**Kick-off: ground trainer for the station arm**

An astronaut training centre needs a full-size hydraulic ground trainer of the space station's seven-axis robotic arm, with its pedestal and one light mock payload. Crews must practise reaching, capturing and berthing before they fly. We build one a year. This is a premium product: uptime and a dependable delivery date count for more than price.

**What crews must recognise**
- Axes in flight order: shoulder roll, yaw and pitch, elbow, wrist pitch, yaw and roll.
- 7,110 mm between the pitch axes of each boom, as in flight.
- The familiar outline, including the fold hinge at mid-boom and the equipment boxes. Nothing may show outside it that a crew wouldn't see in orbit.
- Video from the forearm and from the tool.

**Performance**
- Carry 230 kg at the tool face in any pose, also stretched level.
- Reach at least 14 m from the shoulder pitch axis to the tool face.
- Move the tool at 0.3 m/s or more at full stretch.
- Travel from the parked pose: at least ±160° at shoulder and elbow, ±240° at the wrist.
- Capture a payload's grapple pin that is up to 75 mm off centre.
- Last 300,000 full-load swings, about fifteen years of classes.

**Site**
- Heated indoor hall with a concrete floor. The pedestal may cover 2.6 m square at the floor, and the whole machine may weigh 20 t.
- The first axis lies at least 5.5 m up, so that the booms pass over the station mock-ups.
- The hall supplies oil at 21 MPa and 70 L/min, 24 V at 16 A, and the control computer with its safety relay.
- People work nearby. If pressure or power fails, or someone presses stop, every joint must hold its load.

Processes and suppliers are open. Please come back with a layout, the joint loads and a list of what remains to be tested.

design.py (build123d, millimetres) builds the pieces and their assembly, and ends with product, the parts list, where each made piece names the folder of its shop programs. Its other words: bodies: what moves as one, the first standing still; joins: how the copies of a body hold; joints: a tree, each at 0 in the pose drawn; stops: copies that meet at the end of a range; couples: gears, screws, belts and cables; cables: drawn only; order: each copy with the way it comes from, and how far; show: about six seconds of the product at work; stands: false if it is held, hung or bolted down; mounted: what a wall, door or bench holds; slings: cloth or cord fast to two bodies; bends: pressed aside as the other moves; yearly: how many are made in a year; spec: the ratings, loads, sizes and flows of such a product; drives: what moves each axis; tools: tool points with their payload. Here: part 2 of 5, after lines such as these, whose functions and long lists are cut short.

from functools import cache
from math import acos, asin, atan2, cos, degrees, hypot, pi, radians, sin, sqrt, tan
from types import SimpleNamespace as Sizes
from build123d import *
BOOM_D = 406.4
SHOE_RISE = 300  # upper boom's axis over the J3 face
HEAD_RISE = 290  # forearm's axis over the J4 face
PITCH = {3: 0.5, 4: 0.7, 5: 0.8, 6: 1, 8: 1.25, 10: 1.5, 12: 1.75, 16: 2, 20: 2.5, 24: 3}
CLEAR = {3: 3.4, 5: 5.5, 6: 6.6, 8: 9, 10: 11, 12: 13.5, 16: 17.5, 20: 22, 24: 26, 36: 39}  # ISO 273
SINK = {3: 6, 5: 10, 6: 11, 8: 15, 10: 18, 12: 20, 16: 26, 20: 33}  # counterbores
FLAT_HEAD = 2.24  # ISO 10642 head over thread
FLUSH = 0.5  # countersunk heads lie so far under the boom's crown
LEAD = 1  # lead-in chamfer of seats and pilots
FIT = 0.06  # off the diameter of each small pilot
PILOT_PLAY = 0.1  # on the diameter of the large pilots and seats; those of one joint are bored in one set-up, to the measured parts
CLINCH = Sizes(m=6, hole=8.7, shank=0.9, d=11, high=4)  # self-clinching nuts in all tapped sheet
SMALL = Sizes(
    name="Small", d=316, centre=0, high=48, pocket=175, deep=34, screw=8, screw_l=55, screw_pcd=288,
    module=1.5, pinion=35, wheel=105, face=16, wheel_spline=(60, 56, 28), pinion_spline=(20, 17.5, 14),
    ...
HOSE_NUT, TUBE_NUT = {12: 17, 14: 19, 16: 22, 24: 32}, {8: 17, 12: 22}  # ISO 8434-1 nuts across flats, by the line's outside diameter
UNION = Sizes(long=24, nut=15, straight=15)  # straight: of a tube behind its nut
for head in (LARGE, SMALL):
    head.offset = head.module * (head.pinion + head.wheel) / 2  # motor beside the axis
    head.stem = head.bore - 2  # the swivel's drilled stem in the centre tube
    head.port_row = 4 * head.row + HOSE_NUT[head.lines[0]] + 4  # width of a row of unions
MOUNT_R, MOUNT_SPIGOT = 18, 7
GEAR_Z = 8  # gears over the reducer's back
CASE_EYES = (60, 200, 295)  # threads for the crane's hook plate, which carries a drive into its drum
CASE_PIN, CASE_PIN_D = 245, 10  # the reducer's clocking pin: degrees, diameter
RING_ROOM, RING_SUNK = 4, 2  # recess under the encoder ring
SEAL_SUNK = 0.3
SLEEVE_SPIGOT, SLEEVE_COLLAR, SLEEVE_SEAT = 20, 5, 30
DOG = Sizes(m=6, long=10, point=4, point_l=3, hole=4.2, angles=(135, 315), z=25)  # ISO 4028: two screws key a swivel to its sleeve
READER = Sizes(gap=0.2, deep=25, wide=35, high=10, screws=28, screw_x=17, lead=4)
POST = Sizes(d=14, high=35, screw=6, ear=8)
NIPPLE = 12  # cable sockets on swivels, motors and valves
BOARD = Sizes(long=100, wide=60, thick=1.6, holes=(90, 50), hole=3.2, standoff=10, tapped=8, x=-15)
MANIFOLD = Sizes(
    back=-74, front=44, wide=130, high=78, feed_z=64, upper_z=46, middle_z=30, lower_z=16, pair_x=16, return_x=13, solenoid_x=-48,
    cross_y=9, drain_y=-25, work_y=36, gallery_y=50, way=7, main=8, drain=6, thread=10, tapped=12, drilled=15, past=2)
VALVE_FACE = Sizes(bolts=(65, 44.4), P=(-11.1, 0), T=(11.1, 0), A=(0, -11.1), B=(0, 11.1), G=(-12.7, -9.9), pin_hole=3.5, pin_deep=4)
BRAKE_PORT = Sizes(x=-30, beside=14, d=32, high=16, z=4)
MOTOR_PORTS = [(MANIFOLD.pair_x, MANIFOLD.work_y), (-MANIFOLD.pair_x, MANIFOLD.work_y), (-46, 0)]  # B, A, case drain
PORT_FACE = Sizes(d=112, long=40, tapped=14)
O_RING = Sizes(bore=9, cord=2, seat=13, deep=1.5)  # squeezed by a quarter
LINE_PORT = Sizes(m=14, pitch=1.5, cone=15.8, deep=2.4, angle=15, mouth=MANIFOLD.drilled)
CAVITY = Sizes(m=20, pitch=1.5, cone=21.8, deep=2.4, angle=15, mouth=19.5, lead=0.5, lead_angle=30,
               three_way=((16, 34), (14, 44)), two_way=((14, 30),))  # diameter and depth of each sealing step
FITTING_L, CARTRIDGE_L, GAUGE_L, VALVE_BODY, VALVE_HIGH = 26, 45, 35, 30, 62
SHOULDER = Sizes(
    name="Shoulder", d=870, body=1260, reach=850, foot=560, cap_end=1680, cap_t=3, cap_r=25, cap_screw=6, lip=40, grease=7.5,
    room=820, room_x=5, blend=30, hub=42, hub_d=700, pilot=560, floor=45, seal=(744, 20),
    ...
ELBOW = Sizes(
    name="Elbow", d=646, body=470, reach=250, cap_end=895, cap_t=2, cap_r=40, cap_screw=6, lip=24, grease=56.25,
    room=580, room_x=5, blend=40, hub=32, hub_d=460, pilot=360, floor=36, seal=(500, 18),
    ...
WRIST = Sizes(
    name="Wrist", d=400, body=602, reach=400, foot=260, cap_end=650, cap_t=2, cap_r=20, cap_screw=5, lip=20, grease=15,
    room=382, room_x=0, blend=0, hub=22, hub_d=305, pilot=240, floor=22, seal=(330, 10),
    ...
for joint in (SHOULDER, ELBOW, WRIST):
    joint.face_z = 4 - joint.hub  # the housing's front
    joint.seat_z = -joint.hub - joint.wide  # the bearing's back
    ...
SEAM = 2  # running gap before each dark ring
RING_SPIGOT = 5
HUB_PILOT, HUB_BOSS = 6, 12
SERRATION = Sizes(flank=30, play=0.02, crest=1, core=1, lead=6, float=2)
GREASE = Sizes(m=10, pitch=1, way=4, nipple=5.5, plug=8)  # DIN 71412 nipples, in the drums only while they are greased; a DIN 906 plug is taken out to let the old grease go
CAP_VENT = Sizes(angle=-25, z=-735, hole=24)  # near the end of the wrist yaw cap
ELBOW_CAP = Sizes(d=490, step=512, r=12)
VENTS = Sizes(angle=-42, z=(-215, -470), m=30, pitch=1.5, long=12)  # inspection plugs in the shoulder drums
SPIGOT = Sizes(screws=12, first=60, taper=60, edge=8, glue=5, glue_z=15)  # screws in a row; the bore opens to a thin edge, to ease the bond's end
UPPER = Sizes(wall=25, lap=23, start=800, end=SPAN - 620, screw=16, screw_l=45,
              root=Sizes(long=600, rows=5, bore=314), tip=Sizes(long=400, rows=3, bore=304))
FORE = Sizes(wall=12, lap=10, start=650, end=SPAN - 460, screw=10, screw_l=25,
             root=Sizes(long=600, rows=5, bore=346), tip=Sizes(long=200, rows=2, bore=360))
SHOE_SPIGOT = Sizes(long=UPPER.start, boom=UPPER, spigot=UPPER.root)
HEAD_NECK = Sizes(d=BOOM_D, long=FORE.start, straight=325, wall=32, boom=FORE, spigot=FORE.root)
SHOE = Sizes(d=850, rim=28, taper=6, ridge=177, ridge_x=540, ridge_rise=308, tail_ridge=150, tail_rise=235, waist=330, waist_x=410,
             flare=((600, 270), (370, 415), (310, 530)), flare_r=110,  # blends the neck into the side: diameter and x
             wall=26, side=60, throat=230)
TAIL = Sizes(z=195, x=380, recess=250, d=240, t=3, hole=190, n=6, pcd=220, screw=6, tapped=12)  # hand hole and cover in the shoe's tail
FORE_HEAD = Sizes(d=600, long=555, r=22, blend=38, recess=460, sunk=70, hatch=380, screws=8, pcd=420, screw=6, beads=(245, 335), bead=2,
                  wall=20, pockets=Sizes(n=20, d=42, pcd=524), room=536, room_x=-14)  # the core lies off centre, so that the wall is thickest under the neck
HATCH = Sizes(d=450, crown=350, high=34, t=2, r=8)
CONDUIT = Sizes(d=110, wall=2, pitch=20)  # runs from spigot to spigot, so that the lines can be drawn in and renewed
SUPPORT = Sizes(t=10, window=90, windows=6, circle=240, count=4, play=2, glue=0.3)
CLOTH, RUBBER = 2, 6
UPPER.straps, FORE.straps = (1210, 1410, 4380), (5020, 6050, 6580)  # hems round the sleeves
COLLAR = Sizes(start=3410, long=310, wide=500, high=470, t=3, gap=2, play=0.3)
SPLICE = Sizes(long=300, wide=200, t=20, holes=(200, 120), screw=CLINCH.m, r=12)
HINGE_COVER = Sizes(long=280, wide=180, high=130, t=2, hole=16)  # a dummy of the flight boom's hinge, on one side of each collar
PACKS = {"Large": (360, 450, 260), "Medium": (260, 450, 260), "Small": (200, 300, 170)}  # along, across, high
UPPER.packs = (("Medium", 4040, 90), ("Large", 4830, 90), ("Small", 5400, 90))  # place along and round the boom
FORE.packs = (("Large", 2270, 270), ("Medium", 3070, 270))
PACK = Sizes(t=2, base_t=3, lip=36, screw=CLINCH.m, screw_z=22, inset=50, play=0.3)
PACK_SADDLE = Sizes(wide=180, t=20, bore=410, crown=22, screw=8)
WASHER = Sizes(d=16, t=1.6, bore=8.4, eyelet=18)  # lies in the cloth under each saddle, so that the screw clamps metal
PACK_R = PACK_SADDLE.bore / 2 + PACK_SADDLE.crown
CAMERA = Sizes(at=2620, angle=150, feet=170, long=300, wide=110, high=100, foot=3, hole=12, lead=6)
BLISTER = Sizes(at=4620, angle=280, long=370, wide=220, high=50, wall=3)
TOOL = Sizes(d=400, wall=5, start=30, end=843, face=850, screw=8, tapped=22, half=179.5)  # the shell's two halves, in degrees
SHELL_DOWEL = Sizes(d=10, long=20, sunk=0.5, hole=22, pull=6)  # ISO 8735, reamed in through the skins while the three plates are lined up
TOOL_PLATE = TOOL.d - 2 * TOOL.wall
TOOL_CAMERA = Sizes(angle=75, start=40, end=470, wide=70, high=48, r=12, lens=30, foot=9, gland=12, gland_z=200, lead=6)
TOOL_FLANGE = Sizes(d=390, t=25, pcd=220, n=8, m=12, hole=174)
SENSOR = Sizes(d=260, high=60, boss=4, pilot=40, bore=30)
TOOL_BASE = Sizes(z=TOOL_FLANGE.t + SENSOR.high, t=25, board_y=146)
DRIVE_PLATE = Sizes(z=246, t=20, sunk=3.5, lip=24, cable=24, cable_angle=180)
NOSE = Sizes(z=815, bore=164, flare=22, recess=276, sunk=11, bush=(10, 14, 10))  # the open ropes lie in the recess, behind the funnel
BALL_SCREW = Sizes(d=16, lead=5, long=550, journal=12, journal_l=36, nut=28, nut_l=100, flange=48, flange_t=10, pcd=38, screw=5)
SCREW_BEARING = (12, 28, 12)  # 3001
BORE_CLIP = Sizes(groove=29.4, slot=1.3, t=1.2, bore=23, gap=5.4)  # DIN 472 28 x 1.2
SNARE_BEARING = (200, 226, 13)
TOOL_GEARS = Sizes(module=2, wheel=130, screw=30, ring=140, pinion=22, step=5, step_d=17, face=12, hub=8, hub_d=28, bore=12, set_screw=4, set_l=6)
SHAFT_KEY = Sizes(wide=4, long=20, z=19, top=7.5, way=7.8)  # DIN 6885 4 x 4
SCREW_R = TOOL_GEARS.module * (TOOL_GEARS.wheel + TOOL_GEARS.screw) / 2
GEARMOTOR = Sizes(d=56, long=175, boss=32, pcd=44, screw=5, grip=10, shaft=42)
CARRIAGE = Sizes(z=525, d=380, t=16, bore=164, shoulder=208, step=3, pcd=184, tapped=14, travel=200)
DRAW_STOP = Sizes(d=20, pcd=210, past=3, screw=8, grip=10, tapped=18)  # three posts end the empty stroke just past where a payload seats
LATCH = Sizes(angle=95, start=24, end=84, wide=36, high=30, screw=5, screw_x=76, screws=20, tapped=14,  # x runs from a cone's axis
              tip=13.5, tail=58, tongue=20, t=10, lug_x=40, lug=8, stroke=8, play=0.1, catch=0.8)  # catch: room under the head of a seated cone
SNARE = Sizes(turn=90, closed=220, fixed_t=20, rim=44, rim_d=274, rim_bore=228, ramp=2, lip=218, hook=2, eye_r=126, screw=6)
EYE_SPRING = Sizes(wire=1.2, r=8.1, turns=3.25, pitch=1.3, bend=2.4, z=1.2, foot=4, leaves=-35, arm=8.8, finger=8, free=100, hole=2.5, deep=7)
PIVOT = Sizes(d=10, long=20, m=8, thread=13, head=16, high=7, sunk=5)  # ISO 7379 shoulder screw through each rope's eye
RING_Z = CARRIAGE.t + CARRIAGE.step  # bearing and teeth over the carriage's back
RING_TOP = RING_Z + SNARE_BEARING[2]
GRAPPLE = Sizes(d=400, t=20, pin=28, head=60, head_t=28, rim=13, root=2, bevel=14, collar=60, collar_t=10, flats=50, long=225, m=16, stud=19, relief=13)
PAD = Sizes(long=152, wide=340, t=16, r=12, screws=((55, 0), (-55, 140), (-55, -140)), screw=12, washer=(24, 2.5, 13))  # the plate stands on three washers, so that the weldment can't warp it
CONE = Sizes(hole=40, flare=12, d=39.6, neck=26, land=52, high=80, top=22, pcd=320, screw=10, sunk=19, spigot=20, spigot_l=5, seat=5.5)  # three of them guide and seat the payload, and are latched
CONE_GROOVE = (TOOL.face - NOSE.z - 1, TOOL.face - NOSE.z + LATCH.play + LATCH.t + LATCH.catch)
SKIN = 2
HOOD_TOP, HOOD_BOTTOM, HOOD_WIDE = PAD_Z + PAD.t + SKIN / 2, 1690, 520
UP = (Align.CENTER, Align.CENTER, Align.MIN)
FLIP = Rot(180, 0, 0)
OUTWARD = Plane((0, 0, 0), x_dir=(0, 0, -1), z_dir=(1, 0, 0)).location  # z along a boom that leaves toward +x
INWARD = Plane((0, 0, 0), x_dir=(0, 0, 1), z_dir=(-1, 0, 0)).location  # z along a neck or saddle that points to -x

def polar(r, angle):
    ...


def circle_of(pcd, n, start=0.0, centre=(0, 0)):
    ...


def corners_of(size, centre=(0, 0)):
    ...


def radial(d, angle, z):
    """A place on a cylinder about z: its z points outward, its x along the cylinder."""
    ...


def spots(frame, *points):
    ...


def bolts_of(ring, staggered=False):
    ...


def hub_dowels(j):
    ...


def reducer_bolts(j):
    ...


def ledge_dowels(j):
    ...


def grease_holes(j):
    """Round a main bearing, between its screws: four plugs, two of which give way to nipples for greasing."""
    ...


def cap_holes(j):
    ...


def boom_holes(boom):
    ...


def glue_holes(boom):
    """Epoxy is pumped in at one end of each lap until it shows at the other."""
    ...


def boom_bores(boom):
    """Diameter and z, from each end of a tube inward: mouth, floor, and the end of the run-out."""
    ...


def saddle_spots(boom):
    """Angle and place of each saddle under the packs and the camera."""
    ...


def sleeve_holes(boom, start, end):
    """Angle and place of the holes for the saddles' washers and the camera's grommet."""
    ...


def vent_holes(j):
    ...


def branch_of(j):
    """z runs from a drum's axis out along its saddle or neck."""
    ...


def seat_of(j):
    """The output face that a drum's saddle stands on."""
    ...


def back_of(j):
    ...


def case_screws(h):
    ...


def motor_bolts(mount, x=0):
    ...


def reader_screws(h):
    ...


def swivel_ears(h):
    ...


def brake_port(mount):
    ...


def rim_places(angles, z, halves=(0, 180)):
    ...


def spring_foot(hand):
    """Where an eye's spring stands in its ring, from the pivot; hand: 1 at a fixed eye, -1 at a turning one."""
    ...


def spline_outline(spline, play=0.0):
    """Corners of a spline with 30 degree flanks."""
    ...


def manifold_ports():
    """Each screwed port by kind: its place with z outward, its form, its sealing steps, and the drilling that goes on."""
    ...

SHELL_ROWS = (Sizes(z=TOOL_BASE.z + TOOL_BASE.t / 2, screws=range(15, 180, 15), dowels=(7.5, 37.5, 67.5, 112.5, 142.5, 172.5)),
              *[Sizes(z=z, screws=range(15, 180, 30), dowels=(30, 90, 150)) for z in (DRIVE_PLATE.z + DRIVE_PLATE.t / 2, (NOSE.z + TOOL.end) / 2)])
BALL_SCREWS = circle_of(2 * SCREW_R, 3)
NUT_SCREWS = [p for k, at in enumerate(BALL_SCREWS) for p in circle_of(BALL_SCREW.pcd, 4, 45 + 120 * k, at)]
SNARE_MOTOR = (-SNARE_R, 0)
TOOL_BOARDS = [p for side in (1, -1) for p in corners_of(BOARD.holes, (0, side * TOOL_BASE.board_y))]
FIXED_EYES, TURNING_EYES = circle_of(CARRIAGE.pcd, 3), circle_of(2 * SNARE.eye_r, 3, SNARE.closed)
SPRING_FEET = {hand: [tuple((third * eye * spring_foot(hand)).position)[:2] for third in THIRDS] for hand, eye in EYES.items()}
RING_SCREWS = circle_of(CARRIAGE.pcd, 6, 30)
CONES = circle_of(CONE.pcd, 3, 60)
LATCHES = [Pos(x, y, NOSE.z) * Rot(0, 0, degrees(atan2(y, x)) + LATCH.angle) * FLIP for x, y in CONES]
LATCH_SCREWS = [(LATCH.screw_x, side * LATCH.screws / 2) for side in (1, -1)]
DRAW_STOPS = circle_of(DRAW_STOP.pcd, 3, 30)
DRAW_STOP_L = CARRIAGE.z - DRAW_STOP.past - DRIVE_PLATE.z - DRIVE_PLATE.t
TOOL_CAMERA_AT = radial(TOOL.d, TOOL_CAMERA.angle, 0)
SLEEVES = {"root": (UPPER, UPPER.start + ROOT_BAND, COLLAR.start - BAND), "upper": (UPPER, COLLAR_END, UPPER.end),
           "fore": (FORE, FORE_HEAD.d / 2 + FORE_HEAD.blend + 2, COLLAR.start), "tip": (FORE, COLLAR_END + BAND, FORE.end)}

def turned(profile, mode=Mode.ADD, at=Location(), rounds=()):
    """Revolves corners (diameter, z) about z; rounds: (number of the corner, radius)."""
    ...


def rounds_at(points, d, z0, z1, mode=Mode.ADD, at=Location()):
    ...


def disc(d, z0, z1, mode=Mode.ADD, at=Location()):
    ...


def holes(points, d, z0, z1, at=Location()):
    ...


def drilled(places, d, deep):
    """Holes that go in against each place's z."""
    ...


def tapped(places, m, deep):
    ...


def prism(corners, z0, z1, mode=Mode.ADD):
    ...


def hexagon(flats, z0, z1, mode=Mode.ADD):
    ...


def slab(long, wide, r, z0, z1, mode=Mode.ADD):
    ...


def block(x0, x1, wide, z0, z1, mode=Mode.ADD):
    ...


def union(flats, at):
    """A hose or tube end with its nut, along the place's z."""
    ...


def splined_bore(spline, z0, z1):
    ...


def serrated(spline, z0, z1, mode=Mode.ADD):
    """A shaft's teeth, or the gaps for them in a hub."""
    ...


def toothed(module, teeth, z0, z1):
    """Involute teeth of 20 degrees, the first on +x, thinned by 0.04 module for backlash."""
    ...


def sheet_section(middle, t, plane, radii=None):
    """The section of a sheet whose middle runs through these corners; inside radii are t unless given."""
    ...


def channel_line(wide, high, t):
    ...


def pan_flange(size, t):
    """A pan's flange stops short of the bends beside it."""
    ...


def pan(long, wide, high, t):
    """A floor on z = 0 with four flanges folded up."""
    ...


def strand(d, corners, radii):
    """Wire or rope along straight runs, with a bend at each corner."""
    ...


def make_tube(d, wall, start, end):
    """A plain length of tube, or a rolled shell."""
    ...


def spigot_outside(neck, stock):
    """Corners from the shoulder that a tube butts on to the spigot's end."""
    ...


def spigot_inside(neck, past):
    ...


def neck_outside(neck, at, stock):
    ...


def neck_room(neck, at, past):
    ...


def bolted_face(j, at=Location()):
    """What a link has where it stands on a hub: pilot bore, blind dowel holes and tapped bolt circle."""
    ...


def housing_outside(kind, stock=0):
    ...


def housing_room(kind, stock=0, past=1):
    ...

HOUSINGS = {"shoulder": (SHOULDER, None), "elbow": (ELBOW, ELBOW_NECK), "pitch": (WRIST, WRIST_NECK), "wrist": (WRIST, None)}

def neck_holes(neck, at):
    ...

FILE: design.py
def neck_threads(neck, at):
    drilled(neck_holes(neck, at), neck.boom.screw, (BOOM_D - neck.spigot.bore) / 2 + 2)


def make_housing(kind):
    j, neck = HOUSINGS[kind]
    with BuildPart() as housing:
        add(housing_outside(kind))
        add(housing_room(kind), mode=Mode.SUBTRACT)
        tapped([Pos(x, y, j.seat_z) for x, y in bolts_of(j.outer) + reducer_bolts(j)], j.outer.m, j.ledge + 2 * PITCH[j.outer.m])
        holes(ledge_dowels(j), j.pins.d, j.ledge_z, j.seat_z)
        drilled(grease_holes(j), GREASE.m, (j.d - j.seat) / 2 + 2)
        drilled(cap_holes(j), j.cap_screw, j.wall + 2)
        if neck:
            neck_threads(neck, branch_of(j))
        else:
            bolted_face(j, seat_of(j))
        if j is not WRIST:
            drilled(vent_holes(j), VENTS.m, j.wall + 2)
    return housing.part


SHOE_NECK = Pos(0, 0, SHOE_RISE) * OUTWARD
SHOE_KEEL = SHOE_NECK * Rot(0, 0, 180)
TAIL_AT = Pos(-TAIL.x, 0, TAIL.z) * INWARD


def shoe_drum(inset, floor):
    top, d = 2 * SHOE_RISE, lambda z: SHOE.d - 2 * inset - 2 * z * tan(radians(SHOE.taper))
    turned([(0, floor), (d(floor), floor), (d(top), top), (0, top)], at=Rot(0, 0, 180))


def shoe_roof(inset):
    """Trims the shoe to its ridge, which rises toward the boom and slopes off to the round rim."""
    half = SHOE.d / 2 + 4 - 1.3 * inset
    sections = []
    for x, rise, r in ((-SHOE.d / 2 - 5, SHOE.tail_rise, SHOE.tail_ridge - inset), (SHOE.ridge_x, SHOE.ridge_rise, SHOE.ridge - inset)):
        y, z = polar(r, degrees(atan2(SHOE.rim - rise, half) + acos(r / hypot(half, rise - SHOE.rim))))
        with BuildSketch(Plane.YZ.offset(x)) as section:
            with BuildLine():
                Polyline((-y, rise + z), (-half, SHOE.rim), (-half, -10), (half, -10), (half, SHOE.rim), (y, rise + z))
                ThreePointArc((y, rise + z), (0, rise + r), (-y, rise + z))
            make_face()
        sections.append(section.sketch.face())
    loft(sections, ruled=True, mode=Mode.INTERSECT)


@cache
def shoe_outside(stock=0):
    s, (_, first), (_, last) = SHOE, SHOE.flare[0], SHOE.flare[-1]
    with BuildPart() as body:
        shoe_drum(0, -stock)
        turned([(0, first - 70), *s.flare, (0, last)], at=SHOE_KEEL, rounds=[(2, s.flare_r)])
        shoe_roof(0)
        turned([(0, 200), (s.waist - 50, 200), (s.waist, s.waist_x - 70), (s.waist, s.waist_x), (BOOM_D, UPPER.start - 40), *spigot_outside(SHOE_SPIGOT, stock)],
               at=SHOE_KEEL, rounds=[(3, 400), (4, 400)])
    return body.part


@cache
def shoe_room(past=1):
    with BuildPart() as room:
        shoe_drum(SHOE.side, SHOULDER.floor)
        shoe_roof(SHOE.wall)
        turned([(0, 200), (SHOE.throat, 200), (SHOE.throat, SHOE.waist_x), *spigot_inside(SHOE_SPIGOT, past)], at=SHOE_NECK)
        disc(SHOULDER.pilot - 12, -past, SHOULDER.floor + 1)
        disc(TAIL.hole, -2 * SHOE.side, 0, at=TAIL_AT)
        disc(TAIL.recess, 0, SHOE.side + past, at=TAIL_AT)
    return room.part


def make_root_shoe():
    with BuildPart() as shoe:
        add(shoe_outside())
        add(shoe_room(), mode=Mode.SUBTRACT)
        bolted_face(SHOULDER)
        neck_threads(SHOE_SPIGOT, SHOE_NECK)
        tapped([TAIL_AT * Pos(x, y) for x, y in bolts_of(TAIL)], TAIL.screw, TAIL.tapped)
    return shoe.part


def make_tail_cover():
    with BuildPart() as cover:
        disc(TAIL.d, 0, TAIL.t)
        holes(bolts_of(TAIL), CLEAR[TAIL.screw], 0, TAIL.t)
    return cover.part


HEAD_BRANCH = Pos(0, 0, HEAD_RISE) * OUTWARD
HATCH_Z = FORE_HEAD.long - FORE_HEAD.sunk


@cache
def head_outside(stock=0):
    f = FORE_HEAD
    with BuildPart() as body:
        turned([(0, -stock), (f.d, -stock), (f.d, f.long), (0, f.long + 8)], at=Rot(0, 0, 160), rounds=[(2, f.r)])
        neck_outside(HEAD_NECK, HEAD_BRANCH, stock)
        fillet(body.edges().filter_by(GeomType.BSPLINE), f.blend)
        for z in f.beads:
            turned([(f.d - 2 * f.bead, z - 4 * f.bead), (f.d + 2 * f.bead, z), (f.d - 2 * f.bead, z + 4 * f.bead)])
    return body.part


@cache
def head_room(stock=0, past=10):
    f, ceiling = FORE_HEAD, HATCH_Z - FORE_HEAD.wall
    with BuildPart() as room:
        neck_room(HEAD_NECK, HEAD_BRANCH, past)
        turned([(0, ELBOW.floor), (f.room, ELBOW.floor), (f.room, ceiling), (0, ceiling)], at=Pos(f.room_x, 0) * Rot(0, 0, 160), rounds=[(1, 12), (2, 10)])
        disc(ELBOW.pilot - 12, -past, ELBOW.floor)
        disc(f.hatch, ceiling, f.long)
        rounds_at(bolts_of(f.pockets, True), f.pockets.d, ceiling - f.wall, f.long - f.r)  # they core out the rim
        disc(f.recess - 2 * stock, HATCH_Z + stock, f.long + past)
    return room.part


def make_forearm_head():
    f = FORE_HEAD
    with BuildPart() as head:
        add(head_outside())
        add(head_room(), mode=Mode.SUBTRACT)
        bolted_face(ELBOW)
        holes(circle_of(f.pcd, f.screws), f.screw, HATCH_Z - f.wall, HATCH_Z)
        neck_threads(HEAD_NECK, HEAD_BRANCH)
    return head.part


# ================================================================ spun covers
def cap_line(j, end):
    """Middle line (radius, z) of a cap from its crown to its rim, and the inside radius at each corner."""
    t, r = j.cap_t, (j.d - j.cap_t) / 2
    if j is ELBOW:
        cup, step = (ELBOW_CAP.d - t) / 2, t / 2 - ELBOW_CAP.step
        return [(0, t / 2 - end), (cup, t / 2 - end), (cup, step), (r, step), (r, -j.body)], (j.cap_r, ELBOW_CAP.r, ELBOW_CAP.r)
    return [(0, t / 2 - end), (r, t / 2 - end), (r, -j.body)], (j.cap_r,)


def make_cap(j, end, vents=()):
    line, radii = cap_line(j, end)
    with BuildPart() as cap:
        revolve(sheet_section(line, j.cap_t, Plane.XZ, radii), Axis.Z)
        drilled(cap_holes(j), CLEAR[j.cap_screw], j.cap_t + 1)
        if vents:
            drilled(vents, CAP_VENT.hole, j.cap_t + 1)
    return cap.part


HATCH_LINE = [(0, HATCH.t / 2 - HATCH.high), (HATCH.crown / 2 - 12, HATCH.t / 2 - HATCH.high), (HATCH.crown / 2, -HATCH.t / 2), (HATCH.d / 2, -HATCH.t / 2)]


def make_elbow_hatch():
    with BuildPart() as hatch:
        revolve(sheet_section(HATCH_LINE, HATCH.t, Plane.XZ, (HATCH.r, HATCH.r)), Axis.Z)
        holes(circle_of(FORE_HEAD.pcd, FORE_HEAD.screws), CLEAR[FORE_HEAD.screw], -HATCH.t, 0)
    return hatch.part


# ================================================================ machined parts of a joint
def make_hub(j):
    """Splined to the reducer's output, and screwed and dowelled between the bearing and the next link."""
    pilot, boss, back, bore = j.pilot - PILOT_PLAY, j.bore - PILOT_PLAY, -j.hub - HUB_BOSS, j.spline.bore
    with BuildPart() as hub:
        turned([(bore, HUB_PILOT), (pilot - 2 * LEAD, HUB_PILOT), (pilot, HUB_PILOT - LEAD), (pilot, 0), (j.hub_d - 2 * LEAD, 0), (j.hub_d, -LEAD),
                (j.hub_d, -j.hub), (boss, -j.hub), (boss, back + LEAD), (boss - 2 * LEAD, back), (bore + 2 * LEAD, back), (bore, back + LEAD)])
        serrated(j.spline, back, HUB_PILOT, Mode.SUBTRACT)
        holes(bolts_of(j.inner), CLEAR[j.inner.m], -j.hub, 0)
        holes(hub_dowels(j), j.dowel.d, -j.hub, 0)
    return hub.part


def make_seal_ring(j):
    """The dark ring at each output: it clamps the bearing's outer ring and holds the lip seal."""
    (seal, deep), spigot, step = j.seal, j.seat - 2 * FIT, RING_SPIGOT - j.hub
    with BuildPart() as ring:
        turned([(seal + 2 * LEAD, -SEAM), (j.d - 2 * LEAD, -SEAM), (j.d, -SEAM - LEAD), (j.d, step), (spigot, step), (spigot, LEAD - j.hub),
                (spigot - 2 * LEAD, -j.hub), (j.race + 4, -j.hub), (j.race + 4, -SEAM - deep), (seal, -SEAM - deep), (seal, -SEAM - LEAD)])
        with Locations((0, 0, -SEAM)), PolarLocations(j.outer.pcd / 2, j.outer.n):
            CounterBoreHole(CLEAR[j.outer.m] / 2, SINK[j.outer.m] / 2, j.outer.m + 1)
    return ring.part


def make_gear_case(j):
    """Shuts in the spur stage, which runs in grease, and carries brake, motor, swivel and board."""
    h, pilot, floor = j.head, j.mount.pilot, j.head.high - MOUNT_SPIGOT - 1
    way, recess, (seal, deep) = h.sleeve + SLEEVE_COLLAR + 1, h.high - RING_SUNK, h.seal
    with BuildPart() as case:  # flange sealant closes its joints with the reducer and the brake
        disc(h.d, 0, h.high, at=Pos(h.centre, 0))
        turned([(0, 0), (h.pocket + 2 * LEAD, 0), (h.pocket, LEAD), (h.pocket, h.deep), (way, h.deep), (way, recess - deep - SEAL_SUNK), (seal, recess - deep - SEAL_SUNK),
                (seal, recess - LEAD), (seal + 2 * LEAD, recess), (h.ring + RING_ROOM, recess), (h.ring + RING_ROOM, h.high), (0, h.high)], Mode.SUBTRACT)
        holes([h.fill, h.vent], GREASE.m, h.deep, h.high)
        turned([(0, 0), (h.way, 0), (h.way, floor), (pilot, floor), (pilot, h.high - LEAD), (pilot + 2 * LEAD, h.high), (0, h.high)], Mode.SUBTRACT, Pos(h.offset, 0))
        with Locations(*[(x, y, h.high) for x, y in case_screws(h)]):
            CounterBoreHole(CLEAR[h.screw] / 2, SINK[h.screw] / 2, h.screw + 1)
        holes([polar(h.screw_pcd / 2, CASE_PIN)], CASE_PIN_D + 0.2, 0, 10)
        for points, m, deep in case_threads(j):
            tapped([Pos(x, y, h.high) for x, y in points], m, deep)
    return case.part


def case_threads(j):
    h, eyes = j.head, [polar(j.head.screw_pcd / 2, angle) for angle in CASE_EYES]
    return ((motor_bolts(j.mount, h.offset) + eyes, h.bolt, h.high - h.deep + 4), (swivel_ears(h), POST.screw, h.high - h.deep + 3),
            (reader_screws(h) + corners_of(BOARD.holes, (BOARD.x, h.board_y)), 3, BOARD.tapped))


def make_gear(h, teeth, spline):
    """The pinion on a brake, or the wheel on a reducer's hollow input."""
    with BuildPart() as gear:
        toothed(h.module, teeth, 0, h.face)
        splined_bore(spline, 0, h.face)
    return gear.part


def dog_places(d, z=0):
    return [radial(d, angle, z + DOG.z) for angle in DOG.angles]


def make_line_sleeve(h):
    """Turns with the output: carries the encoder ring, drives the swivel and guards the lines."""
    spigot, collar, seat, end = h.sleeve - FIT, h.sleeve + SLEEVE_COLLAR, h.sleeve - FIT, h.high + SLEEVE_SEAT
    with BuildPart() as sleeve:
        turned([(h.bore, -SLEEVE_SPIGOT), (spigot - 2 * LEAD, -SLEEVE_SPIGOT), (spigot, LEAD - SLEEVE_SPIGOT), (spigot, 0), (collar, 0),
                (collar, h.high - LEAD), (collar - LEAD, h.high), (seat, h.high), (seat, end - LEAD), (seat - 2 * LEAD, end), (h.bore, end)])
        drilled(dog_places(h.sleeve, h.high), DOG.hole, (h.sleeve - h.bore) / 2 + 1)
    return sleeve.part


def manifold_wells():
    """Upright drillings: points, diameter, from and to. From the top the servo valve's four ports and its pin, from below the motor's three."""
    m, v = MANIFOLD, VALVE_FACE
    return (([v.P, v.T], m.main, m.high, m.feed_z - m.past), ([v.A, v.B], m.main, m.high, m.upper_z - m.past), ([v.G], v.pin_hole, m.high, m.high - v.pin_deep),
            (MOTOR_PORTS[:2], m.main, 0, m.upper_z), (MOTOR_PORTS[2:], m.drain, 0, m.middle_z + m.past))


def port_mouth(place, port):
    """The O-ring's cone, and the chamfer from it to the thread."""
    foot = port.cone - 2 * port.deep * tan(radians(port.angle))
    turned([(0, 0), (port.cone, 0), (foot, -port.deep), (0, -port.deep - foot / 2)], Mode.SUBTRACT, place)


def step_tops(steps):
    """Each sealing step of a cavity: diameter, from and to."""
    return [(land, start, end) for start, (land, end) in zip((CAVITY.mouth, *[end for _, end in steps]), steps)]


def make_manifold():
    m, c = MANIFOLD, CAVITY
    with BuildPart() as manifold:
        block(m.back, m.front, m.wide, 0, m.high)
        holes(corners_of(VALVE_FACE.bolts), CLEAR[8], 0, m.high)
        holes(MOTOR_PORTS, O_RING.seat, 0, O_RING.deep)
        for well in manifold_wells():
            holes(*well)
        for place, port, steps, way in sum(manifold_ports().values(), []):
            port_mouth(place, port)
            for d, deep in ((port.m, m.tapped), (port.m - port.pitch, port.mouth), way):
                drilled([place], d, deep)
            for land, start, end in step_tops(steps):
                turned([(0, -start), (land + 2 * c.lead, -start), (land, -start - c.lead / tan(radians(c.lead_angle))), (land, -end), (0, -end)], Mode.SUBTRACT, place)
    return manifold.part


def make_board():
    with BuildPart() as board:
        Box(BOARD.long, BOARD.wide, BOARD.thick, align=UP)
        holes(corners_of(BOARD.holes), BOARD.hole, 0, BOARD.thick)
    return board.part


# ================================================================ booms and what they carry
def make_boom(boom):  # aluminium tube under the sleeves; it yields only after the relief valves lift
    with BuildPart() as tube:
        add(make_tube(BOOM_D, boom.wall, boom.start, boom.end))
        for corners in boom_bores(boom):
            turned([(0, corners[0][1]), *corners, (0, corners[-1][1])], Mode.SUBTRACT)
        with Locations(*boom_holes(boom)):
            CounterSinkHole(CLEAR[boom.screw] / 2, FLAT_HEAD * boom.screw / 2 + FLUSH, boom.wall + 2, 90)
        drilled([radial(BOOM_D, *spot) for spot in saddle_spots(boom)], PACK_SADDLE.screw, boom.wall + 2)
        drilled(glue_holes(boom), SPIGOT.glue, boom.wall + 2)
        if boom is FORE:
            drilled([radial(BOOM_D, CAMERA.angle, CAMERA.at)], CAMERA.hole, boom.wall + 2)
    return tube.part


def make_line_support(boom):
    with BuildPart() as support:
        disc(BOOM_D - 2 * boom.wall - SUPPORT.play, 0, SUPPORT.t)
        holes([(0, 0)], CONDUIT.d + SUPPORT.glue, 0, SUPPORT.t)
        holes(circle_of(SUPPORT.circle, SUPPORT.windows, CAMERA.angle), SUPPORT.window, 0, SUPPORT.t)
    return support.part


def make_sleeve(which):
    boom, start, end = SLEEVES[which]
    with BuildPart() as sleeve:
        add(make_tube(BOOM_D + 2 * CLOTH, CLOTH, start, end))
        for spot in sleeve_holes(boom, start, end):
            drilled([radial(BOOM_D + 2 * CLOTH, *spot)], WASHER.eyelet, CLOTH + 1)
    return sleeve.part


COLLAR_DEEP = (COLLAR.high - COLLAR.gap) / 2


def collar_holes():
    return [Plane((x, s * COLLAR.wide / 2, (COLLAR.high - SPLICE.holes[1]) / 2), z_dir=(0, s, 0)).location for x in (SPLICE.holes[0] / 2, -SPLICE.holes[0] / 2) for s in (1, -1)]


def make_collar_half():
    with BuildPart() as half:
        pan(COLLAR.long, COLLAR.wide, COLLAR_DEEP, COLLAR.t)
        disc(BOOM_D + COLLAR.play, -COLLAR.long, COLLAR.long, Mode.SUBTRACT, Pos(0, 0, COLLAR.high / 2) * OUTWARD)
        drilled(collar_holes(), CLINCH.hole, COLLAR.t)
    return half.part


def make_splice_plate():
    with BuildPart() as plate:
        slab(SPLICE.long, SPLICE.wide, SPLICE.r, 0, SPLICE.t)
        holes(corners_of(SPLICE.holes), CLEAR[SPLICE.screw], 0, SPLICE.t)
    return plate.part


def make_hinge_cover():
    c = HINGE_COVER
    with BuildPart() as cover:  # the splice plate's screws go in through its holes
        pan(c.long, c.wide, c.high, c.t)
        holes(corners_of(SPLICE.holes), c.hole, 0, c.t)
    return cover.part


def pack_screws(kind):
    """Places on a pack's two sides, from the underside of its base."""
    long, wide, _ = PACKS[kind]
    return [Plane((x, y, PACK.screw_z), z_dir=(0, y, 0)).location for x, y in corners_of((long - 2 * PACK.inset, wide))]


def cover_places(kind):
    return [Rot(0, 0, angle) * Pos(PACKS[kind][0] / 2, 0) * INWARD for angle in (0, 180)]


def make_cover_half(kind):  # two halves with a welded seam, since the brake can't fold so deep a box
    long, wide, high = PACKS[kind]
    with BuildPart() as half:
        pan(2 * high, wide, long / 2, PACK.t)
        split(bisect_by=Plane.YZ)
        drilled([cover_places(kind)[0].inverse() * place for place in pack_screws(kind)], CLEAR[PACK.screw], PACK.t)
    return half.part


def pack_base_size(kind):
    long, wide, _ = PACKS[kind]
    return pan_flange(long, PACK.t), wide - 2 * (PACK.t + PACK.play)


def make_pack_base(kind):
    long, wide = pack_base_size(kind)
    with BuildPart() as base:
        extrude(sheet_section(channel_line(wide, PACK.lip, PACK.base_t), PACK.base_t, Plane.YZ), long / 2, both=True)
        holes(circle_of(PACKS[kind][0] - 2 * PACK.inset, 2), CLEAR[PACK_SADDLE.screw], 0, PACK.base_t)
        drilled(pack_screws(kind), CLINCH.hole, PACK.t + PACK.base_t + 1)
    return base.part


SADDLE_HOLE = Plane((0, 0, PACK_SADDLE.t / 2), z_dir=(0, 1, 0)).location


def make_pack_saddle():
    s = PACK_SADDLE
    with BuildPart() as saddle:
        with Locations((0, -s.crown - 4)):
            Box(s.wide, 2 * s.crown + 8, s.t, align=UP)
        holes([(0, -PACK_R)], s.bore, 0, s.t)
        drilled([SADDLE_HOLE], CLEAR[s.screw], s.crown + 1)
    return saddle.part


def make_blister():
    """A low fairing on the upper boom; z = 0 is the sleeve's crown."""
    b, r = BLISTER, BOOM_D / 2 + CLOTH
    with BuildPart() as blister:
        for inset, mode in ((0, Mode.ADD), (b.wall, Mode.SUBTRACT)):
            for z, x, long, wide in ((-35, 0, b.long, b.wide), (b.high - inset, -b.long / 5, b.long / 3, b.wide / 2)):
                with BuildSketch(Plane((x, 0, z))):
                    RectangleRounded(long - 5 * inset, wide - 3 * inset, wide / 3 - inset)
            loft(mode=mode)
        disc(2 * r, -b.long, b.long, Mode.SUBTRACT, Pos(0, 0, -r) * OUTWARD)
    return blister.part


# ================================================================ end effector
def rim_holes(row, z):
    tapped(rim_places(row.screws, z), TOOL.screw, TOOL.tapped)
    drilled(rim_places(row.dowels, z), SHELL_DOWEL.d, SHELL_DOWEL.hole)


def make_tool_flange():
    f = TOOL_FLANGE
    with BuildPart() as flange:
        disc(f.d, 0, f.t)
        bolted_face(Sizes(**{**vars(WRIST), "floor": f.t}))
        holes([(0, 0)], f.hole, 0, f.t)
        holes(bolts_of(f), f.m, 0, f.t)
    return flange.part


def make_tool_base():
    t = TOOL_BASE.t
    with BuildPart() as base:
        disc(TOOL_PLATE, 0, t)
        chamfer(base.edges().group_by(Axis.Z)[-1], LEAD)
        holes([(0, 0)], SENSOR.pilot, 0, t)
        holes(bolts_of(TOOL_FLANGE, True), CLEAR[TOOL_FLANGE.m], 0, t)
        tapped([Pos(x, y, t) for x, y in TOOL_BOARDS], 3, BOARD.tapped)
        rim_holes(SHELL_ROWS[0], t / 2)
    return base.part


def half_shell_holes():
    return [place for row in SHELL_ROWS for place in rim_places(row.screws, row.z, [0])]


def half_shell_dowels():
    return [place for row in SHELL_ROWS for place in rim_places(row.dowels, row.z, [0])]


def make_tool_shell(camera):
    """One of two rolled halves, which their screws draw down on the plates' rims; the dowels make a stiff tube of them."""
    with BuildPart() as shell:
        with BuildSketch(Plane.XZ.rotated((0, 0, 90 - TOOL.half / 2))), Locations((TOOL_PLATE / 2, TOOL.start)):
            Rectangle(TOOL.wall, TOOL.end - TOOL.start, align=Align.MIN)
        revolve(axis=Axis.Z, revolution_arc=TOOL.half)
        drilled(half_shell_holes(), CLEAR[TOOL.screw], TOOL.wall + 1)
        drilled(half_shell_dowels(), SHELL_DOWEL.d, TOOL.wall + 1)
        if camera:
            drilled([TOOL_CAMERA_AT * Pos(TOOL_CAMERA.gland_z, 0)], TOOL_CAMERA.gland + 1, TOOL.wall + 1)
    return shell.part


def gearmotor_seat(at, t):
    """Pilot and counterbored holes for a gearmotor whose face lies on the place's z = 0."""
    disc(GEARMOTOR.boss + 0.1, 0, t, Mode.SUBTRACT, at)
    holes(circle_of(GEARMOTOR.pcd, 4, 45), CLEAR[GEARMOTOR.screw], 0, t, at)
    holes(circle_of(GEARMOTOR.pcd, 4, 45), SINK[GEARMOTOR.screw], GEARMOTOR.grip, t, at)


def make_drive_plate():
    p = DRIVE_PLATE
    with BuildPart() as plate:
        disc(TOOL_PLATE, 0, p.t)
        holes(BALL_SCREWS, SCREW_BEARING[1], 0, p.sunk + SCREW_BEARING[2])
        chamfer(plate.edges().group_by(Axis.Z)[0], LEAD / 2)
        holes(BALL_SCREWS, BORE_CLIP.groove, p.sunk - BORE_CLIP.slot, p.sunk)
        holes(BALL_SCREWS, p.lip, 0, p.t)
        holes([polar(SCREW_R, p.cable_angle)], p.cable, 0, p.t)
        holes(DRAW_STOPS, CLEAR[DRAW_STOP.screw], 0, p.t)
        holes(DRAW_STOPS, SINK[DRAW_STOP.screw], 0, p.t - DRAW_STOP.grip)
        gearmotor_seat(Pos(0, 0, p.t) * FLIP, p.t)
        rim_holes(SHELL_ROWS[1], p.t / 2)
    return plate.part


def make_draw_stop():
    with BuildPart() as post:
        disc(DRAW_STOP.d, 0, DRAW_STOP_L)
        tapped([FLIP], DRAW_STOP.screw, DRAW_STOP.tapped)
    return post.part

def make_nose_ring():
    with BuildPart() as ring:
        turned([(NOSE.bore, NOSE.z), (TOOL_PLATE - 2 * LEAD, NOSE.z), (TOOL_PLATE, NOSE.z + LEAD), (TOOL_PLATE, TOOL.end), (TOOL.d, TOOL.end),
                (TOOL.d, TOOL.face), (NOSE.bore + 2 * NOSE.flare, TOOL.face), (NOSE.bore, TOOL.face - NOSE.flare)])
        disc(NOSE.recess, NOSE.z, NOSE.z + NOSE.sunk, Mode.SUBTRACT)
        holes(BALL_SCREWS, NOSE.bush[1], NOSE.z, NOSE.z + NOSE.bush[2])
        with Locations(*[(x, y, TOOL.face) for x, y in CONES]):
            CounterSinkHole(CONE.hole / 2, CONE.hole / 2 + CONE.flare, counter_sink_angle=90)
        tapped([latch * Pos(x, y) for latch in LATCHES for x, y in LATCH_SCREWS], LATCH.screw, LATCH.tapped)
        rim_holes(SHELL_ROWS[2], SHELL_ROWS[2].z)
    return ring.part


def make_carriage():
    c, seat = CARRIAGE, SNARE_BEARING[0] - FIT
    with BuildPart() as carriage:
        turned([(c.bore, 0), (c.d, 0), (c.d, c.t), (c.shoulder, c.t), (c.shoulder, RING_Z), (seat, RING_Z), (seat, RING_TOP - LEAD), (seat - 2 * LEAD, RING_TOP), (c.bore, RING_TOP)])
        holes(BALL_SCREWS, BALL_SCREW.nut + 0.5, 0, c.t)
        holes(NUT_SCREWS, BALL_SCREW.screw, 0, c.t)
        tapped([Pos(x, y, RING_TOP) for x, y in RING_SCREWS], SNARE.screw, c.tapped)
        gearmotor_seat(Pos(*SNARE_MOTOR), c.t)
    return carriage.part


def pivot_seats(points, hand, z):
    """Each shoulder stands sunk in its ring, so that the rope's pull doesn't bend the thread."""
    holes(points, PIVOT.d, z - PIVOT.sunk, z)
    tapped([Pos(x, y, z - PIVOT.sunk) for x, y in points], PIVOT.m, PIVOT.thread + 2)
    holes(SPRING_FEET[hand], EYE_SPRING.hole, z - EYE_SPRING.deep, z)


def make_fixed_ring():
    with BuildPart() as ring:
        turned([(CARRIAGE.bore, 0), (CARRIAGE.shoulder, 0), (CARRIAGE.shoulder, SNARE.fixed_t), (CARRIAGE.bore, SNARE.fixed_t)])
        with Locations(*[(x, y, SNARE.fixed_t) for x, y in RING_SCREWS]):
            CounterBoreHole(CLEAR[SNARE.screw] / 2, SINK[SNARE.screw] / 2, SNARE.screw + 1)
        pivot_seats(FIXED_EYES, 1, SNARE.fixed_t)
    return ring.part


def make_turning_ring():
    s, seat, wide = SNARE, SNARE_BEARING[1] + FIT, SNARE_BEARING[2]
    top = wide + s.rim
    with BuildPart() as ring:  # its lip hooks behind the bearing; its rim lifts each rope over the next one's fixed eye
        toothed(TOOL_GEARS.module, TOOL_GEARS.ring, -s.hook, wide)
        disc(s.rim_d, wide, top)
        turned([(0, -s.hook), (s.lip, -s.hook), (s.lip, 0), (seat, 0), (seat, wide), (s.rim_bore, wide + LEAD), (s.rim_bore, top - s.ramp),
                (s.rim_bore + 2 * s.ramp, top), (0, top)], Mode.SUBTRACT)
        pivot_seats(TURNING_EYES, -1, top)
    return ring.part


def make_eye_spring(hand):
    """Swings a rope's eye outward: the slack rope then bows into the step between the rings, behind the funnel."""
    s = EYE_SPRING
    top, foot, arm = s.z + s.turns * s.pitch, spring_foot(hand), Rot(0, 0, hand * s.leaves) * Pos(s.r, hand * (s.arm + s.bend))
    with BuildPart() as spring:
        add(make_tube(2 * s.r + s.wire + FIT, s.wire + FIT, s.z - s.pitch / 2, top + s.pitch / 2))
        strand(s.wire, spots(foot, (0, 0, s.z - s.bend - s.foot), (0, 0, s.z), (0, hand * (s.bend + 0.1), s.z)), [s.bend])
        strand(s.wire, spots(arm, (0, -hand * (s.arm + s.bend), top), (0, 0, top), (0, 0, top + s.bend + s.finger)), [s.bend])
    return spring.part


GEAR_HUB = TOOL_GEARS.step + TOOL_GEARS.face
GEAR_SET = radial(TOOL_GEARS.hub_d, 0, GEAR_HUB + TOOL_GEARS.hub / 2)


def make_tool_gear(teeth, keyed=False):
    g = TOOL_GEARS
    with BuildPart() as gear:
        disc(g.hub_d if keyed else g.step_d, 0, g.step)
        toothed(g.module, teeth, g.step, GEAR_HUB)
        disc(g.hub_d, GEAR_HUB, GEAR_HUB + g.hub)
        holes([(0, 0)], g.bore, 0, GEAR_HUB + g.hub)
        if keyed:
            Box(SHAFT_KEY.way, SHAFT_KEY.wide + FIT / 2, GEAR_HUB + g.hub, align=(Align.MIN, Align.CENTER, Align.MIN), mode=Mode.SUBTRACT)
        drilled([GEAR_SET], g.set_screw, g.hub_d / 2)
    return gear.part


# ================================================================ mock payload
def make_grapple_pin():
    """So long that the snare has it before the cones reach the nose; the ropes draw on its head's rounded rim."""
    g, neck = GRAPPLE, -GRAPPLE.long
    with BuildPart() as pin:
        turned([(0, g.stud), (g.m - 2 * LEAD, g.stud), (g.m, g.stud - LEAD), (g.m, 3), (g.relief, 3), (g.relief, 0), (g.collar, 0), (g.collar, -g.collar_t),
                (g.pin, -g.collar_t), (g.pin, neck), (g.head, neck), (g.head, neck - g.head_t + g.bevel), (g.head - 2 * g.bevel, neck - g.head_t), (0, neck - g.head_t)],
               rounds=[(8, g.root), (9, g.root), (10, g.rim)])
        with Locations(*[(side * (g.flats + g.collar) / 2, 0, -g.collar_t) for side in (1, -1)]):  # spanner flats
            Box(g.collar, g.collar, g.collar_t, align=UP, mode=Mode.SUBTRACT)
    return pin.part


def make_grapple_plate():
    with BuildPart() as plate:
        disc(GRAPPLE.d, 0, GRAPPLE.t)
        holes([(0, 0)], GRAPPLE.m, 0, GRAPPLE.t)
        holes(CONES, CONE.screw, 0, GRAPPLE.t)
        holes(CONES, CONE.spigot, 0, CONE.seat)
        holes(PAD.screws, CLEAR[PAD.screw], 0, GRAPPLE.t)
        holes(PAD.screws, SINK[PAD.screw], 0, PAD.screw + 1)
    return plate.part


def make_hood_pad():
    with BuildPart() as pad:
        slab(PAD.long, PAD.wide, PAD.r, 0, PAD.t)
        holes(PAD.screws, PAD.screw, 0, PAD.t)
    return pad.part


def make_locating_cone():
    c, (low, high), spigot = CONE, CONE_GROOVE, CONE.spigot - FIT / 2
    with BuildPart() as cone:
        turned([(0, -c.spigot_l), (spigot - LEAD, -c.spigot_l), (spigot, LEAD / 2 - c.spigot_l), (spigot, 0), (c.d, 0),
                (c.d, low), (c.neck, low), (c.neck, high), (c.d, high), (c.d, c.land), (c.top, c.high), (0, c.high)])
        with Locations((0, 0, c.high)):
            CounterBoreHole(CLEAR[c.screw] / 2, SINK[c.screw] / 2, c.sunk)
    return cone.part


def make_round_plate(d, t, hole=0):
    with BuildPart() as plate:
        disc(d, 0, t)
        if hole:
            holes([(0, 0)], hole, 0, t)
    return plate.part


def make_hood_strip(line):
    with BuildPart() as strip:
        extrude(sheet_section(line, SKIN, Plane.XZ), HOOD_WIDE / 2, both=True)
    return strip.part


def make_flat_panel(corners, t):
    with BuildPart() as panel:
        prism(corners, 0, t)
    return panel.part


# ================================================================ bought units, drawn to their outside sizes
def race_line(j, gap):
    """The two roller rows between a main bearing's rings, drawn as ridges on the inner ring."""
    h = j.wide / 8
    return [(j.race + gap + 2 * h * out, j.seat_z + h * k) for out, k in ((0, 0), (0, 1), (1, 2), (0, 3), (0, 5), (1, 6), (0, 7), (0, 8))]


def make_bearing_outer(j):
    with BuildPart() as ring:
        turned([*race_line(j, 0.2), (j.seat, -j.hub), (j.seat, j.seat_z + 2), (j.seat - 4, j.seat_z)])
        holes(bolts_of(j.outer), CLEAR[j.outer.m], j.seat_z, -j.hub)
        drilled(grease_holes(j), GREASE.way, (j.d - j.race) / 2 + 1)
    return ring.part


def make_bearing_inner(j):
    with BuildPart() as ring:
        turned([*race_line(j, 0), (j.bore + 4, -j.hub), (j.bore, -j.hub - 2), (j.bore, j.seat_z)])
        holes(bolts_of(j.inner), CLEAR[j.inner.m], j.seat_z, -j.hub)
    return ring.part


def make_lip_seal(j):
    (d, deep), heel = j.seal, (j.seal[0] + j.hub_d) / 2
    with BuildPart() as seal:
        turned([(d, 0), (d, -deep), (d - 6, -deep), (d - 6, -3), (heel, -3), (j.hub_d + 6, 2 - deep), (j.hub_d, 2 - deep), (j.hub_d, 3 - deep), (heel - 6, 0)], at=Pos(0, 0, -SEAM))
    return seal.part


def make_sleeve_seal(h):
    """DIN 3760 A; its open side faces the grease, at +z."""
    (d, wide), shaft = h.seal, h.sleeve + SLEEVE_COLLAR
    ring = [(0.93, 0), (1, 0.1), (1, 0.9), (0.93, 1), (0.76, 1), (0.72, 0.95), (0.72, 0.28)]
    lip = [(0.3, 0.28), (0.25, 0.42), (0.3, 0.56), (0.3, 0.76), (0.36, 0.8), (0.36, 0.88), (0.3, 0.95), (0.23, 0.95), (0, 0.72), (0.205, 0.28), (0.22, 0)]
    with BuildPart() as seal:
        turned([(shaft + a * (d - shaft), b * wide) for a, b in ring] + [(shaft + 2 * a * wide, b * wide) for a, b in lip])
        with Locations((0, 0, 0.66 * wide)):
            Torus(shaft / 2 + 0.34 * wide, 0.07 * wide)  # garter spring
    return seal.part


def make_grease_nipple():
    g, top = GREASE, 10.5
    with BuildPart() as nipple:
        turned([(0, -g.nipple), (g.m - 1.2, -g.nipple), (g.m, 0.6 - g.nipple), (g.m, 0), (0, 0)])
        with BuildSketch():
            RegularPolygon(11 / 2, 6, major_radius=False, rotation=30)
        extrude(amount=3)
        turned([(0, 3), (6, 3), (4.9, 4.4), (4.9, 5.8), (6.5, 6.8), (6.5, 7.9), (3.2, top), (0, top)])
        disc(2, top - 0.5, top, Mode.SUBTRACT)
        with Locations((0, 0, top - 0.9)):
            Sphere(0.9)  # the ball that closes it
        disc(2.5, -g.nipple, 3, Mode.SUBTRACT)
    return nipple.part


def make_reducer_case(j):
    """Its nose is half cone, and centres the drive in the ledge."""
    h, z, back, nose = j.head, j.ledge_z - j.flange, back_of(j), j.ledge_z + j.nose
    front, rear, flange = j.ledge_d - PILOT_PLAY, h.pocket - 2.5 * FIT, j.output + 0.2
    outside = [(front - j.nose, nose), (front, nose - j.nose / 2), (front, j.ledge_z), (j.flange_d, j.ledge_z), (j.flange_d, z)]
    for d, long in j.stages:
        outside += [(d, z), (d, z - long + 3), (d - 6, z - long)]
        z -= long
    inside = [(rear, back), (rear, back - 5), (h.wheel_spline[0] + 8.2, back - 5), (h.wheel_spline[0] + 8.2, j.ledge_z - j.wide - 0.5),
              (flange + 24, j.ledge_z - j.wide - 0.5), (flange + 24, j.ledge_z), (flange, j.ledge_z), (flange, nose)]
    with BuildPart() as case:
        turned(outside + inside)
        holes(reducer_bolts(j), CLEAR[j.outer.m], j.ledge_z - j.flange, j.ledge_z)
        holes(ledge_dowels(j), j.pins.d, j.ledge_z - j.flange, j.ledge_z)
        holes(case_screws(h), h.screw, -23, 0, Pos(0, 0, back) * FLIP)
        rounds_at([polar(h.screw_pcd / 2, CASE_PIN)], CASE_PIN_D, 0, 7, at=Pos(0, 0, back) * FLIP)
    return case.part


def make_reducer_output(j):
    """The last carrier with its serrated shaft, whose cone finds the hub first, and the centre tube that runs back through all stages."""
    h, s, d, carrier, back = j.head, SERRATION, j.output, j.ledge_z - j.wide, back_of(j)
    face, core, tip = -j.hub - HUB_BOSS - s.float, j.spline.bore - s.core, HUB_PILOT + j.nose
    with BuildPart() as output:
        serrated(j.spline, face, HUB_PILOT)
        turned([(j.spline.bore, HUB_PILOT), (j.spline.d, HUB_PILOT - s.lead), (j.spline.d, HUB_PILOT)], Mode.SUBTRACT)
        turned([(0, tip), (core - 2 * (j.nose - LEAD), tip), (core, HUB_PILOT + LEAD), (core, face), (d, face), (d, j.ledge_z - 0.1),
                (d + 24, j.ledge_z - 0.1), (d + 24, carrier), (h.sleeve + SLEEVE_COLLAR, carrier), (h.sleeve + SLEEVE_COLLAR, back), (0, back)])
        disc(h.bore, back, tip, Mode.SUBTRACT)
        disc(h.sleeve, back, back + SLEEVE_SPIGOT + 1, Mode.SUBTRACT)
    return output.part


def clip_end(clip, z, way):
    """Corners of a shaft's end with its circlip groove, from the gear's face outward."""
    d, groove, t = clip
    end = z + way * (t + max(3.5, 1.8 * (d - groove)))
    return [(groove, z), (groove, z + way * (t + 0.1)), (d, z + way * (t + 0.1)), (d, end - way * 0.5), (d - 1, end), (0, end)]


def make_reducer_input(j):
    h, front = j.head, back_of(j) - j.ledge_z + j.wide + 1
    with BuildPart() as shaft:
        disc(h.wheel_spline[0] + 8, front, GEAR_Z)
        prism(spline_outline(h.wheel_spline), GEAR_Z, GEAR_Z + h.face)
        turned([(0, GEAR_Z + h.face), *clip_end(h.wheel_clip, GEAR_Z + h.face, 1)])
        disc(h.sleeve + SLEEVE_COLLAR + 0.6, front, h.deep, Mode.SUBTRACT)
    return shaft.part


def make_circlip(clip):
    d, groove, t = clip
    with BuildPart() as ring:
        disc(1.12 * d + 3, 0, t)
        disc(groove, 0, t, Mode.SUBTRACT)
        with Locations((d / 2, 0)):
            Box(d / 2, d / 10, t, align=UP, mode=Mode.SUBTRACT)
    return ring.part


def brake_discs(j, play):
    """Corners round a brake's shaft with its four friction discs."""
    h = j.head
    shaft, rim = h.pinion_spline[0] + 12 + 2 * play, j.mount.pcd - 2.5 * h.bolt + 2 * play
    steps = [h.brake_l * k / 8 for k in (1.5, 2.5, 3.5, 4.5)]
    return [p for z in steps for p in ((shaft, z - play), (rim, z - play), (rim, z + 3 + play), (shaft, z + 3 + play))]


def make_brake_case(j):
    h, mount, port = j.head, j.mount, Pos(*brake_port(j.mount), BRAKE_PORT.z)
    shaft, floor = h.pinion_spline[0] + 12.2, h.brake_l - MOUNT_SPIGOT - 1
    with BuildPart() as case:
        slab(mount.side, mount.side, MOUNT_R, 0, h.brake_l)
        disc(mount.pilot - FIT, -MOUNT_SPIGOT, 0)
        turned([(0, -MOUNT_SPIGOT), (shaft, -MOUNT_SPIGOT), *brake_discs(j, 0.1), (shaft, floor), (mount.pilot, floor), (mount.pilot, h.brake_l), (0, h.brake_l)], Mode.SUBTRACT)
        disc(BRAKE_PORT.d, 0, BRAKE_PORT.high, at=port)
        union(TUBE_NUT[SMALL.tube], port * Pos(0, 0, BRAKE_PORT.high))
        holes(motor_bolts(mount), CLEAR[h.bolt], 0, h.brake_l)
    return case.part


def make_brake_shaft(j):
    h = j.head
    d, front, shoulder = h.pinion_spline[0] + 12, GEAR_Z - h.high, GEAR_Z + h.face - h.high
    with BuildPart() as shaft:
        turned([(0, shoulder), (d - 6, shoulder), (d, shoulder + 3), *brake_discs(j, 0), (d, h.brake_l - 10), (0, h.brake_l - 10)])
        prism(spline_outline(h.pinion_spline), front, shoulder)
        turned([(0, front), *clip_end(h.pinion_clip, front, -1)])
        splined_bore(h.pinion_spline, h.brake_l - 12 - h.face, h.brake_l)
    return shaft.part


def motor_rotor(j, play):
    """Corners round a piston motor's shaft and cylinder barrel."""
    shaft, barrel = j.head.pinion_spline[0] + 2 + 2 * play, 0.62 * j.head.motor_d + 2 * play
    return [(0, -8), (shaft, -8), (shaft, j.motor_l / 3 - play), (barrel, j.motor_l / 3 - play), (barrel, j.motor_l - 24 + play), (0, j.motor_l - 24 + play)]


def make_motor_case(j):
    h, mount, end = j.head, j.mount, j.motor_l
    with BuildPart() as case:
        slab(mount.side, mount.side, MOUNT_R, 0, h.flange)
        disc(mount.pilot - FIT, -MOUNT_SPIGOT, 0)
        turned([(0, h.flange), (0.75 * h.motor_d, h.flange), (h.motor_d, end / 3), (h.motor_d, end - PORT_FACE.long), (PORT_FACE.d, end - PORT_FACE.long), (PORT_FACE.d, end), (0, end)])
        holes(motor_bolts(mount), CLEAR[h.bolt], 0, h.flange)
        holes(motor_bolts(mount), SINK[h.bolt], h.flange, end)
        disc(12, -4, NIPPLE, at=radial(h.motor_d, 90, end / 2))  # encoder socket
        turned(motor_rotor(j, 0.1), Mode.SUBTRACT)
        holes(corners_of(VALVE_FACE.bolts), 8, end - PORT_FACE.tapped, end)
        holes(MOTOR_PORTS, MANIFOLD.main, end - PORT_FACE.tapped, end)
    return case.part


def make_motor_shaft(j):
    with BuildPart() as shaft:
        turned(motor_rotor(j, 0))
        prism(spline_outline(j.head.pinion_spline), -10 - j.head.face, -8)
    return shaft.part


def make_servo_valve():
    v = VALVE_FACE
    with BuildPart() as valve:
        slab(84, 62, 4, 0, VALVE_BODY)
        slab(44, 44, 10, VALVE_BODY, VALVE_HIGH)  # torque motor
        disc(16, -2, NIPPLE, at=radial(44, 90, VALVE_HIGH - 16))
        holes(corners_of(v.bolts), CLEAR[8], 0, VALVE_BODY)
        holes([v.P, v.T, v.A, v.B], MANIFOLD.main, 0, 10)
        rounds_at([v.G], 2.4, -2.5, 0)  # locating pin
    return valve.part


def make_cartridge(m, flats, d, long, steps=()):
    """A valve or sensor that screws into the manifold; a valve's nose seals in each step of its cavity."""
    with BuildPart() as unit:
        disc(m, -MANIFOLD.thread, 0)
        hexagon(flats, 0, 8)
        disc(d, 8, long)
        for land, start, _ in step_tops(steps):
            disc(land - 4, -start - 1, 0)
            disc(land - FIT, -start - 5, -start - 1)
    return unit.part


def make_line_adaptor(tube):
    with BuildPart() as adaptor:
        add(make_cartridge(LINE_PORT.m, 19, LINE_PORT.m, FITTING_L))
        hexagon(TUBE_NUT[tube], FITTING_L - UNION.nut, FITTING_L)
        disc(MANIFOLD.way, -MANIFOLD.thread, FITTING_L, Mode.SUBTRACT)
    return adaptor.part


def make_port_plug():
    with BuildPart() as plug:
        disc(10, -8, 0)
        disc(14, 0, 4)
        hexagon(5, -1, 4, Mode.SUBTRACT)
    return plug.part


def make_o_ring():
    with BuildPart() as ring:
        Torus((O_RING.bore + O_RING.cord) / 2, O_RING.cord / 2)
    return ring.part


def make_cable_bush(hole, wall):
    barb = -wall - 0.2
    with BuildPart() as bush:
        turned([(hole - 5, barb - 3), (hole - 1, barb - 3), (hole + 1.6, barb), (hole, barb), (hole, 0), (hole + 5, 0), (hole + 5, 2), (hole - 5, 2)])
    return bush.part


def make_bore_circlip():
    c = BORE_CLIP
    with BuildPart() as ring:
        turned([(c.bore, 0), (c.groove, 0), (c.groove, c.t), (c.bore, c.t)])
        with Locations((c.groove / 2, 0)):
            Box(c.groove / 2, c.gap, c.t, align=UP, mode=Mode.SUBTRACT)
    return ring.part


def set_place(h, z):
    return radial(h.sleeve + 16, 225, z)


def make_encoder_ring(h):
    with BuildPart() as ring:
        turned([(h.sleeve, 0), (h.ring, 0), (h.ring, 10), (h.sleeve + 16, 10), (h.sleeve + 16, 18), (h.sleeve, 18)])
        drilled([set_place(h, 14)], 4, 10)
    return ring.part


def make_encoder_reader(h):
    r, face = READER, -h.ring / 2 - READER.gap
    with BuildPart() as reader:
        with Locations((face - r.deep / 2, 0)):
            Box(r.deep, r.wide, r.high, align=UP)
        disc(7, 0, r.lead, at=radial(2 * (r.deep - face), 180, r.high / 2))
        holes(reader_screws(h), CLEAR[3], 0, r.high)
    return reader.part


def swivel_rotor(h, play):
    d = h.sleeve + 2 * play
    return [(0, 0), (d, 0), (d, 12 - play), (d + 10, 12 - play), (d + 10, 22 + play), (d, 22 + play), (d, h.swivel_l - 15 + play), (0, h.swivel_l - 15 + play)]
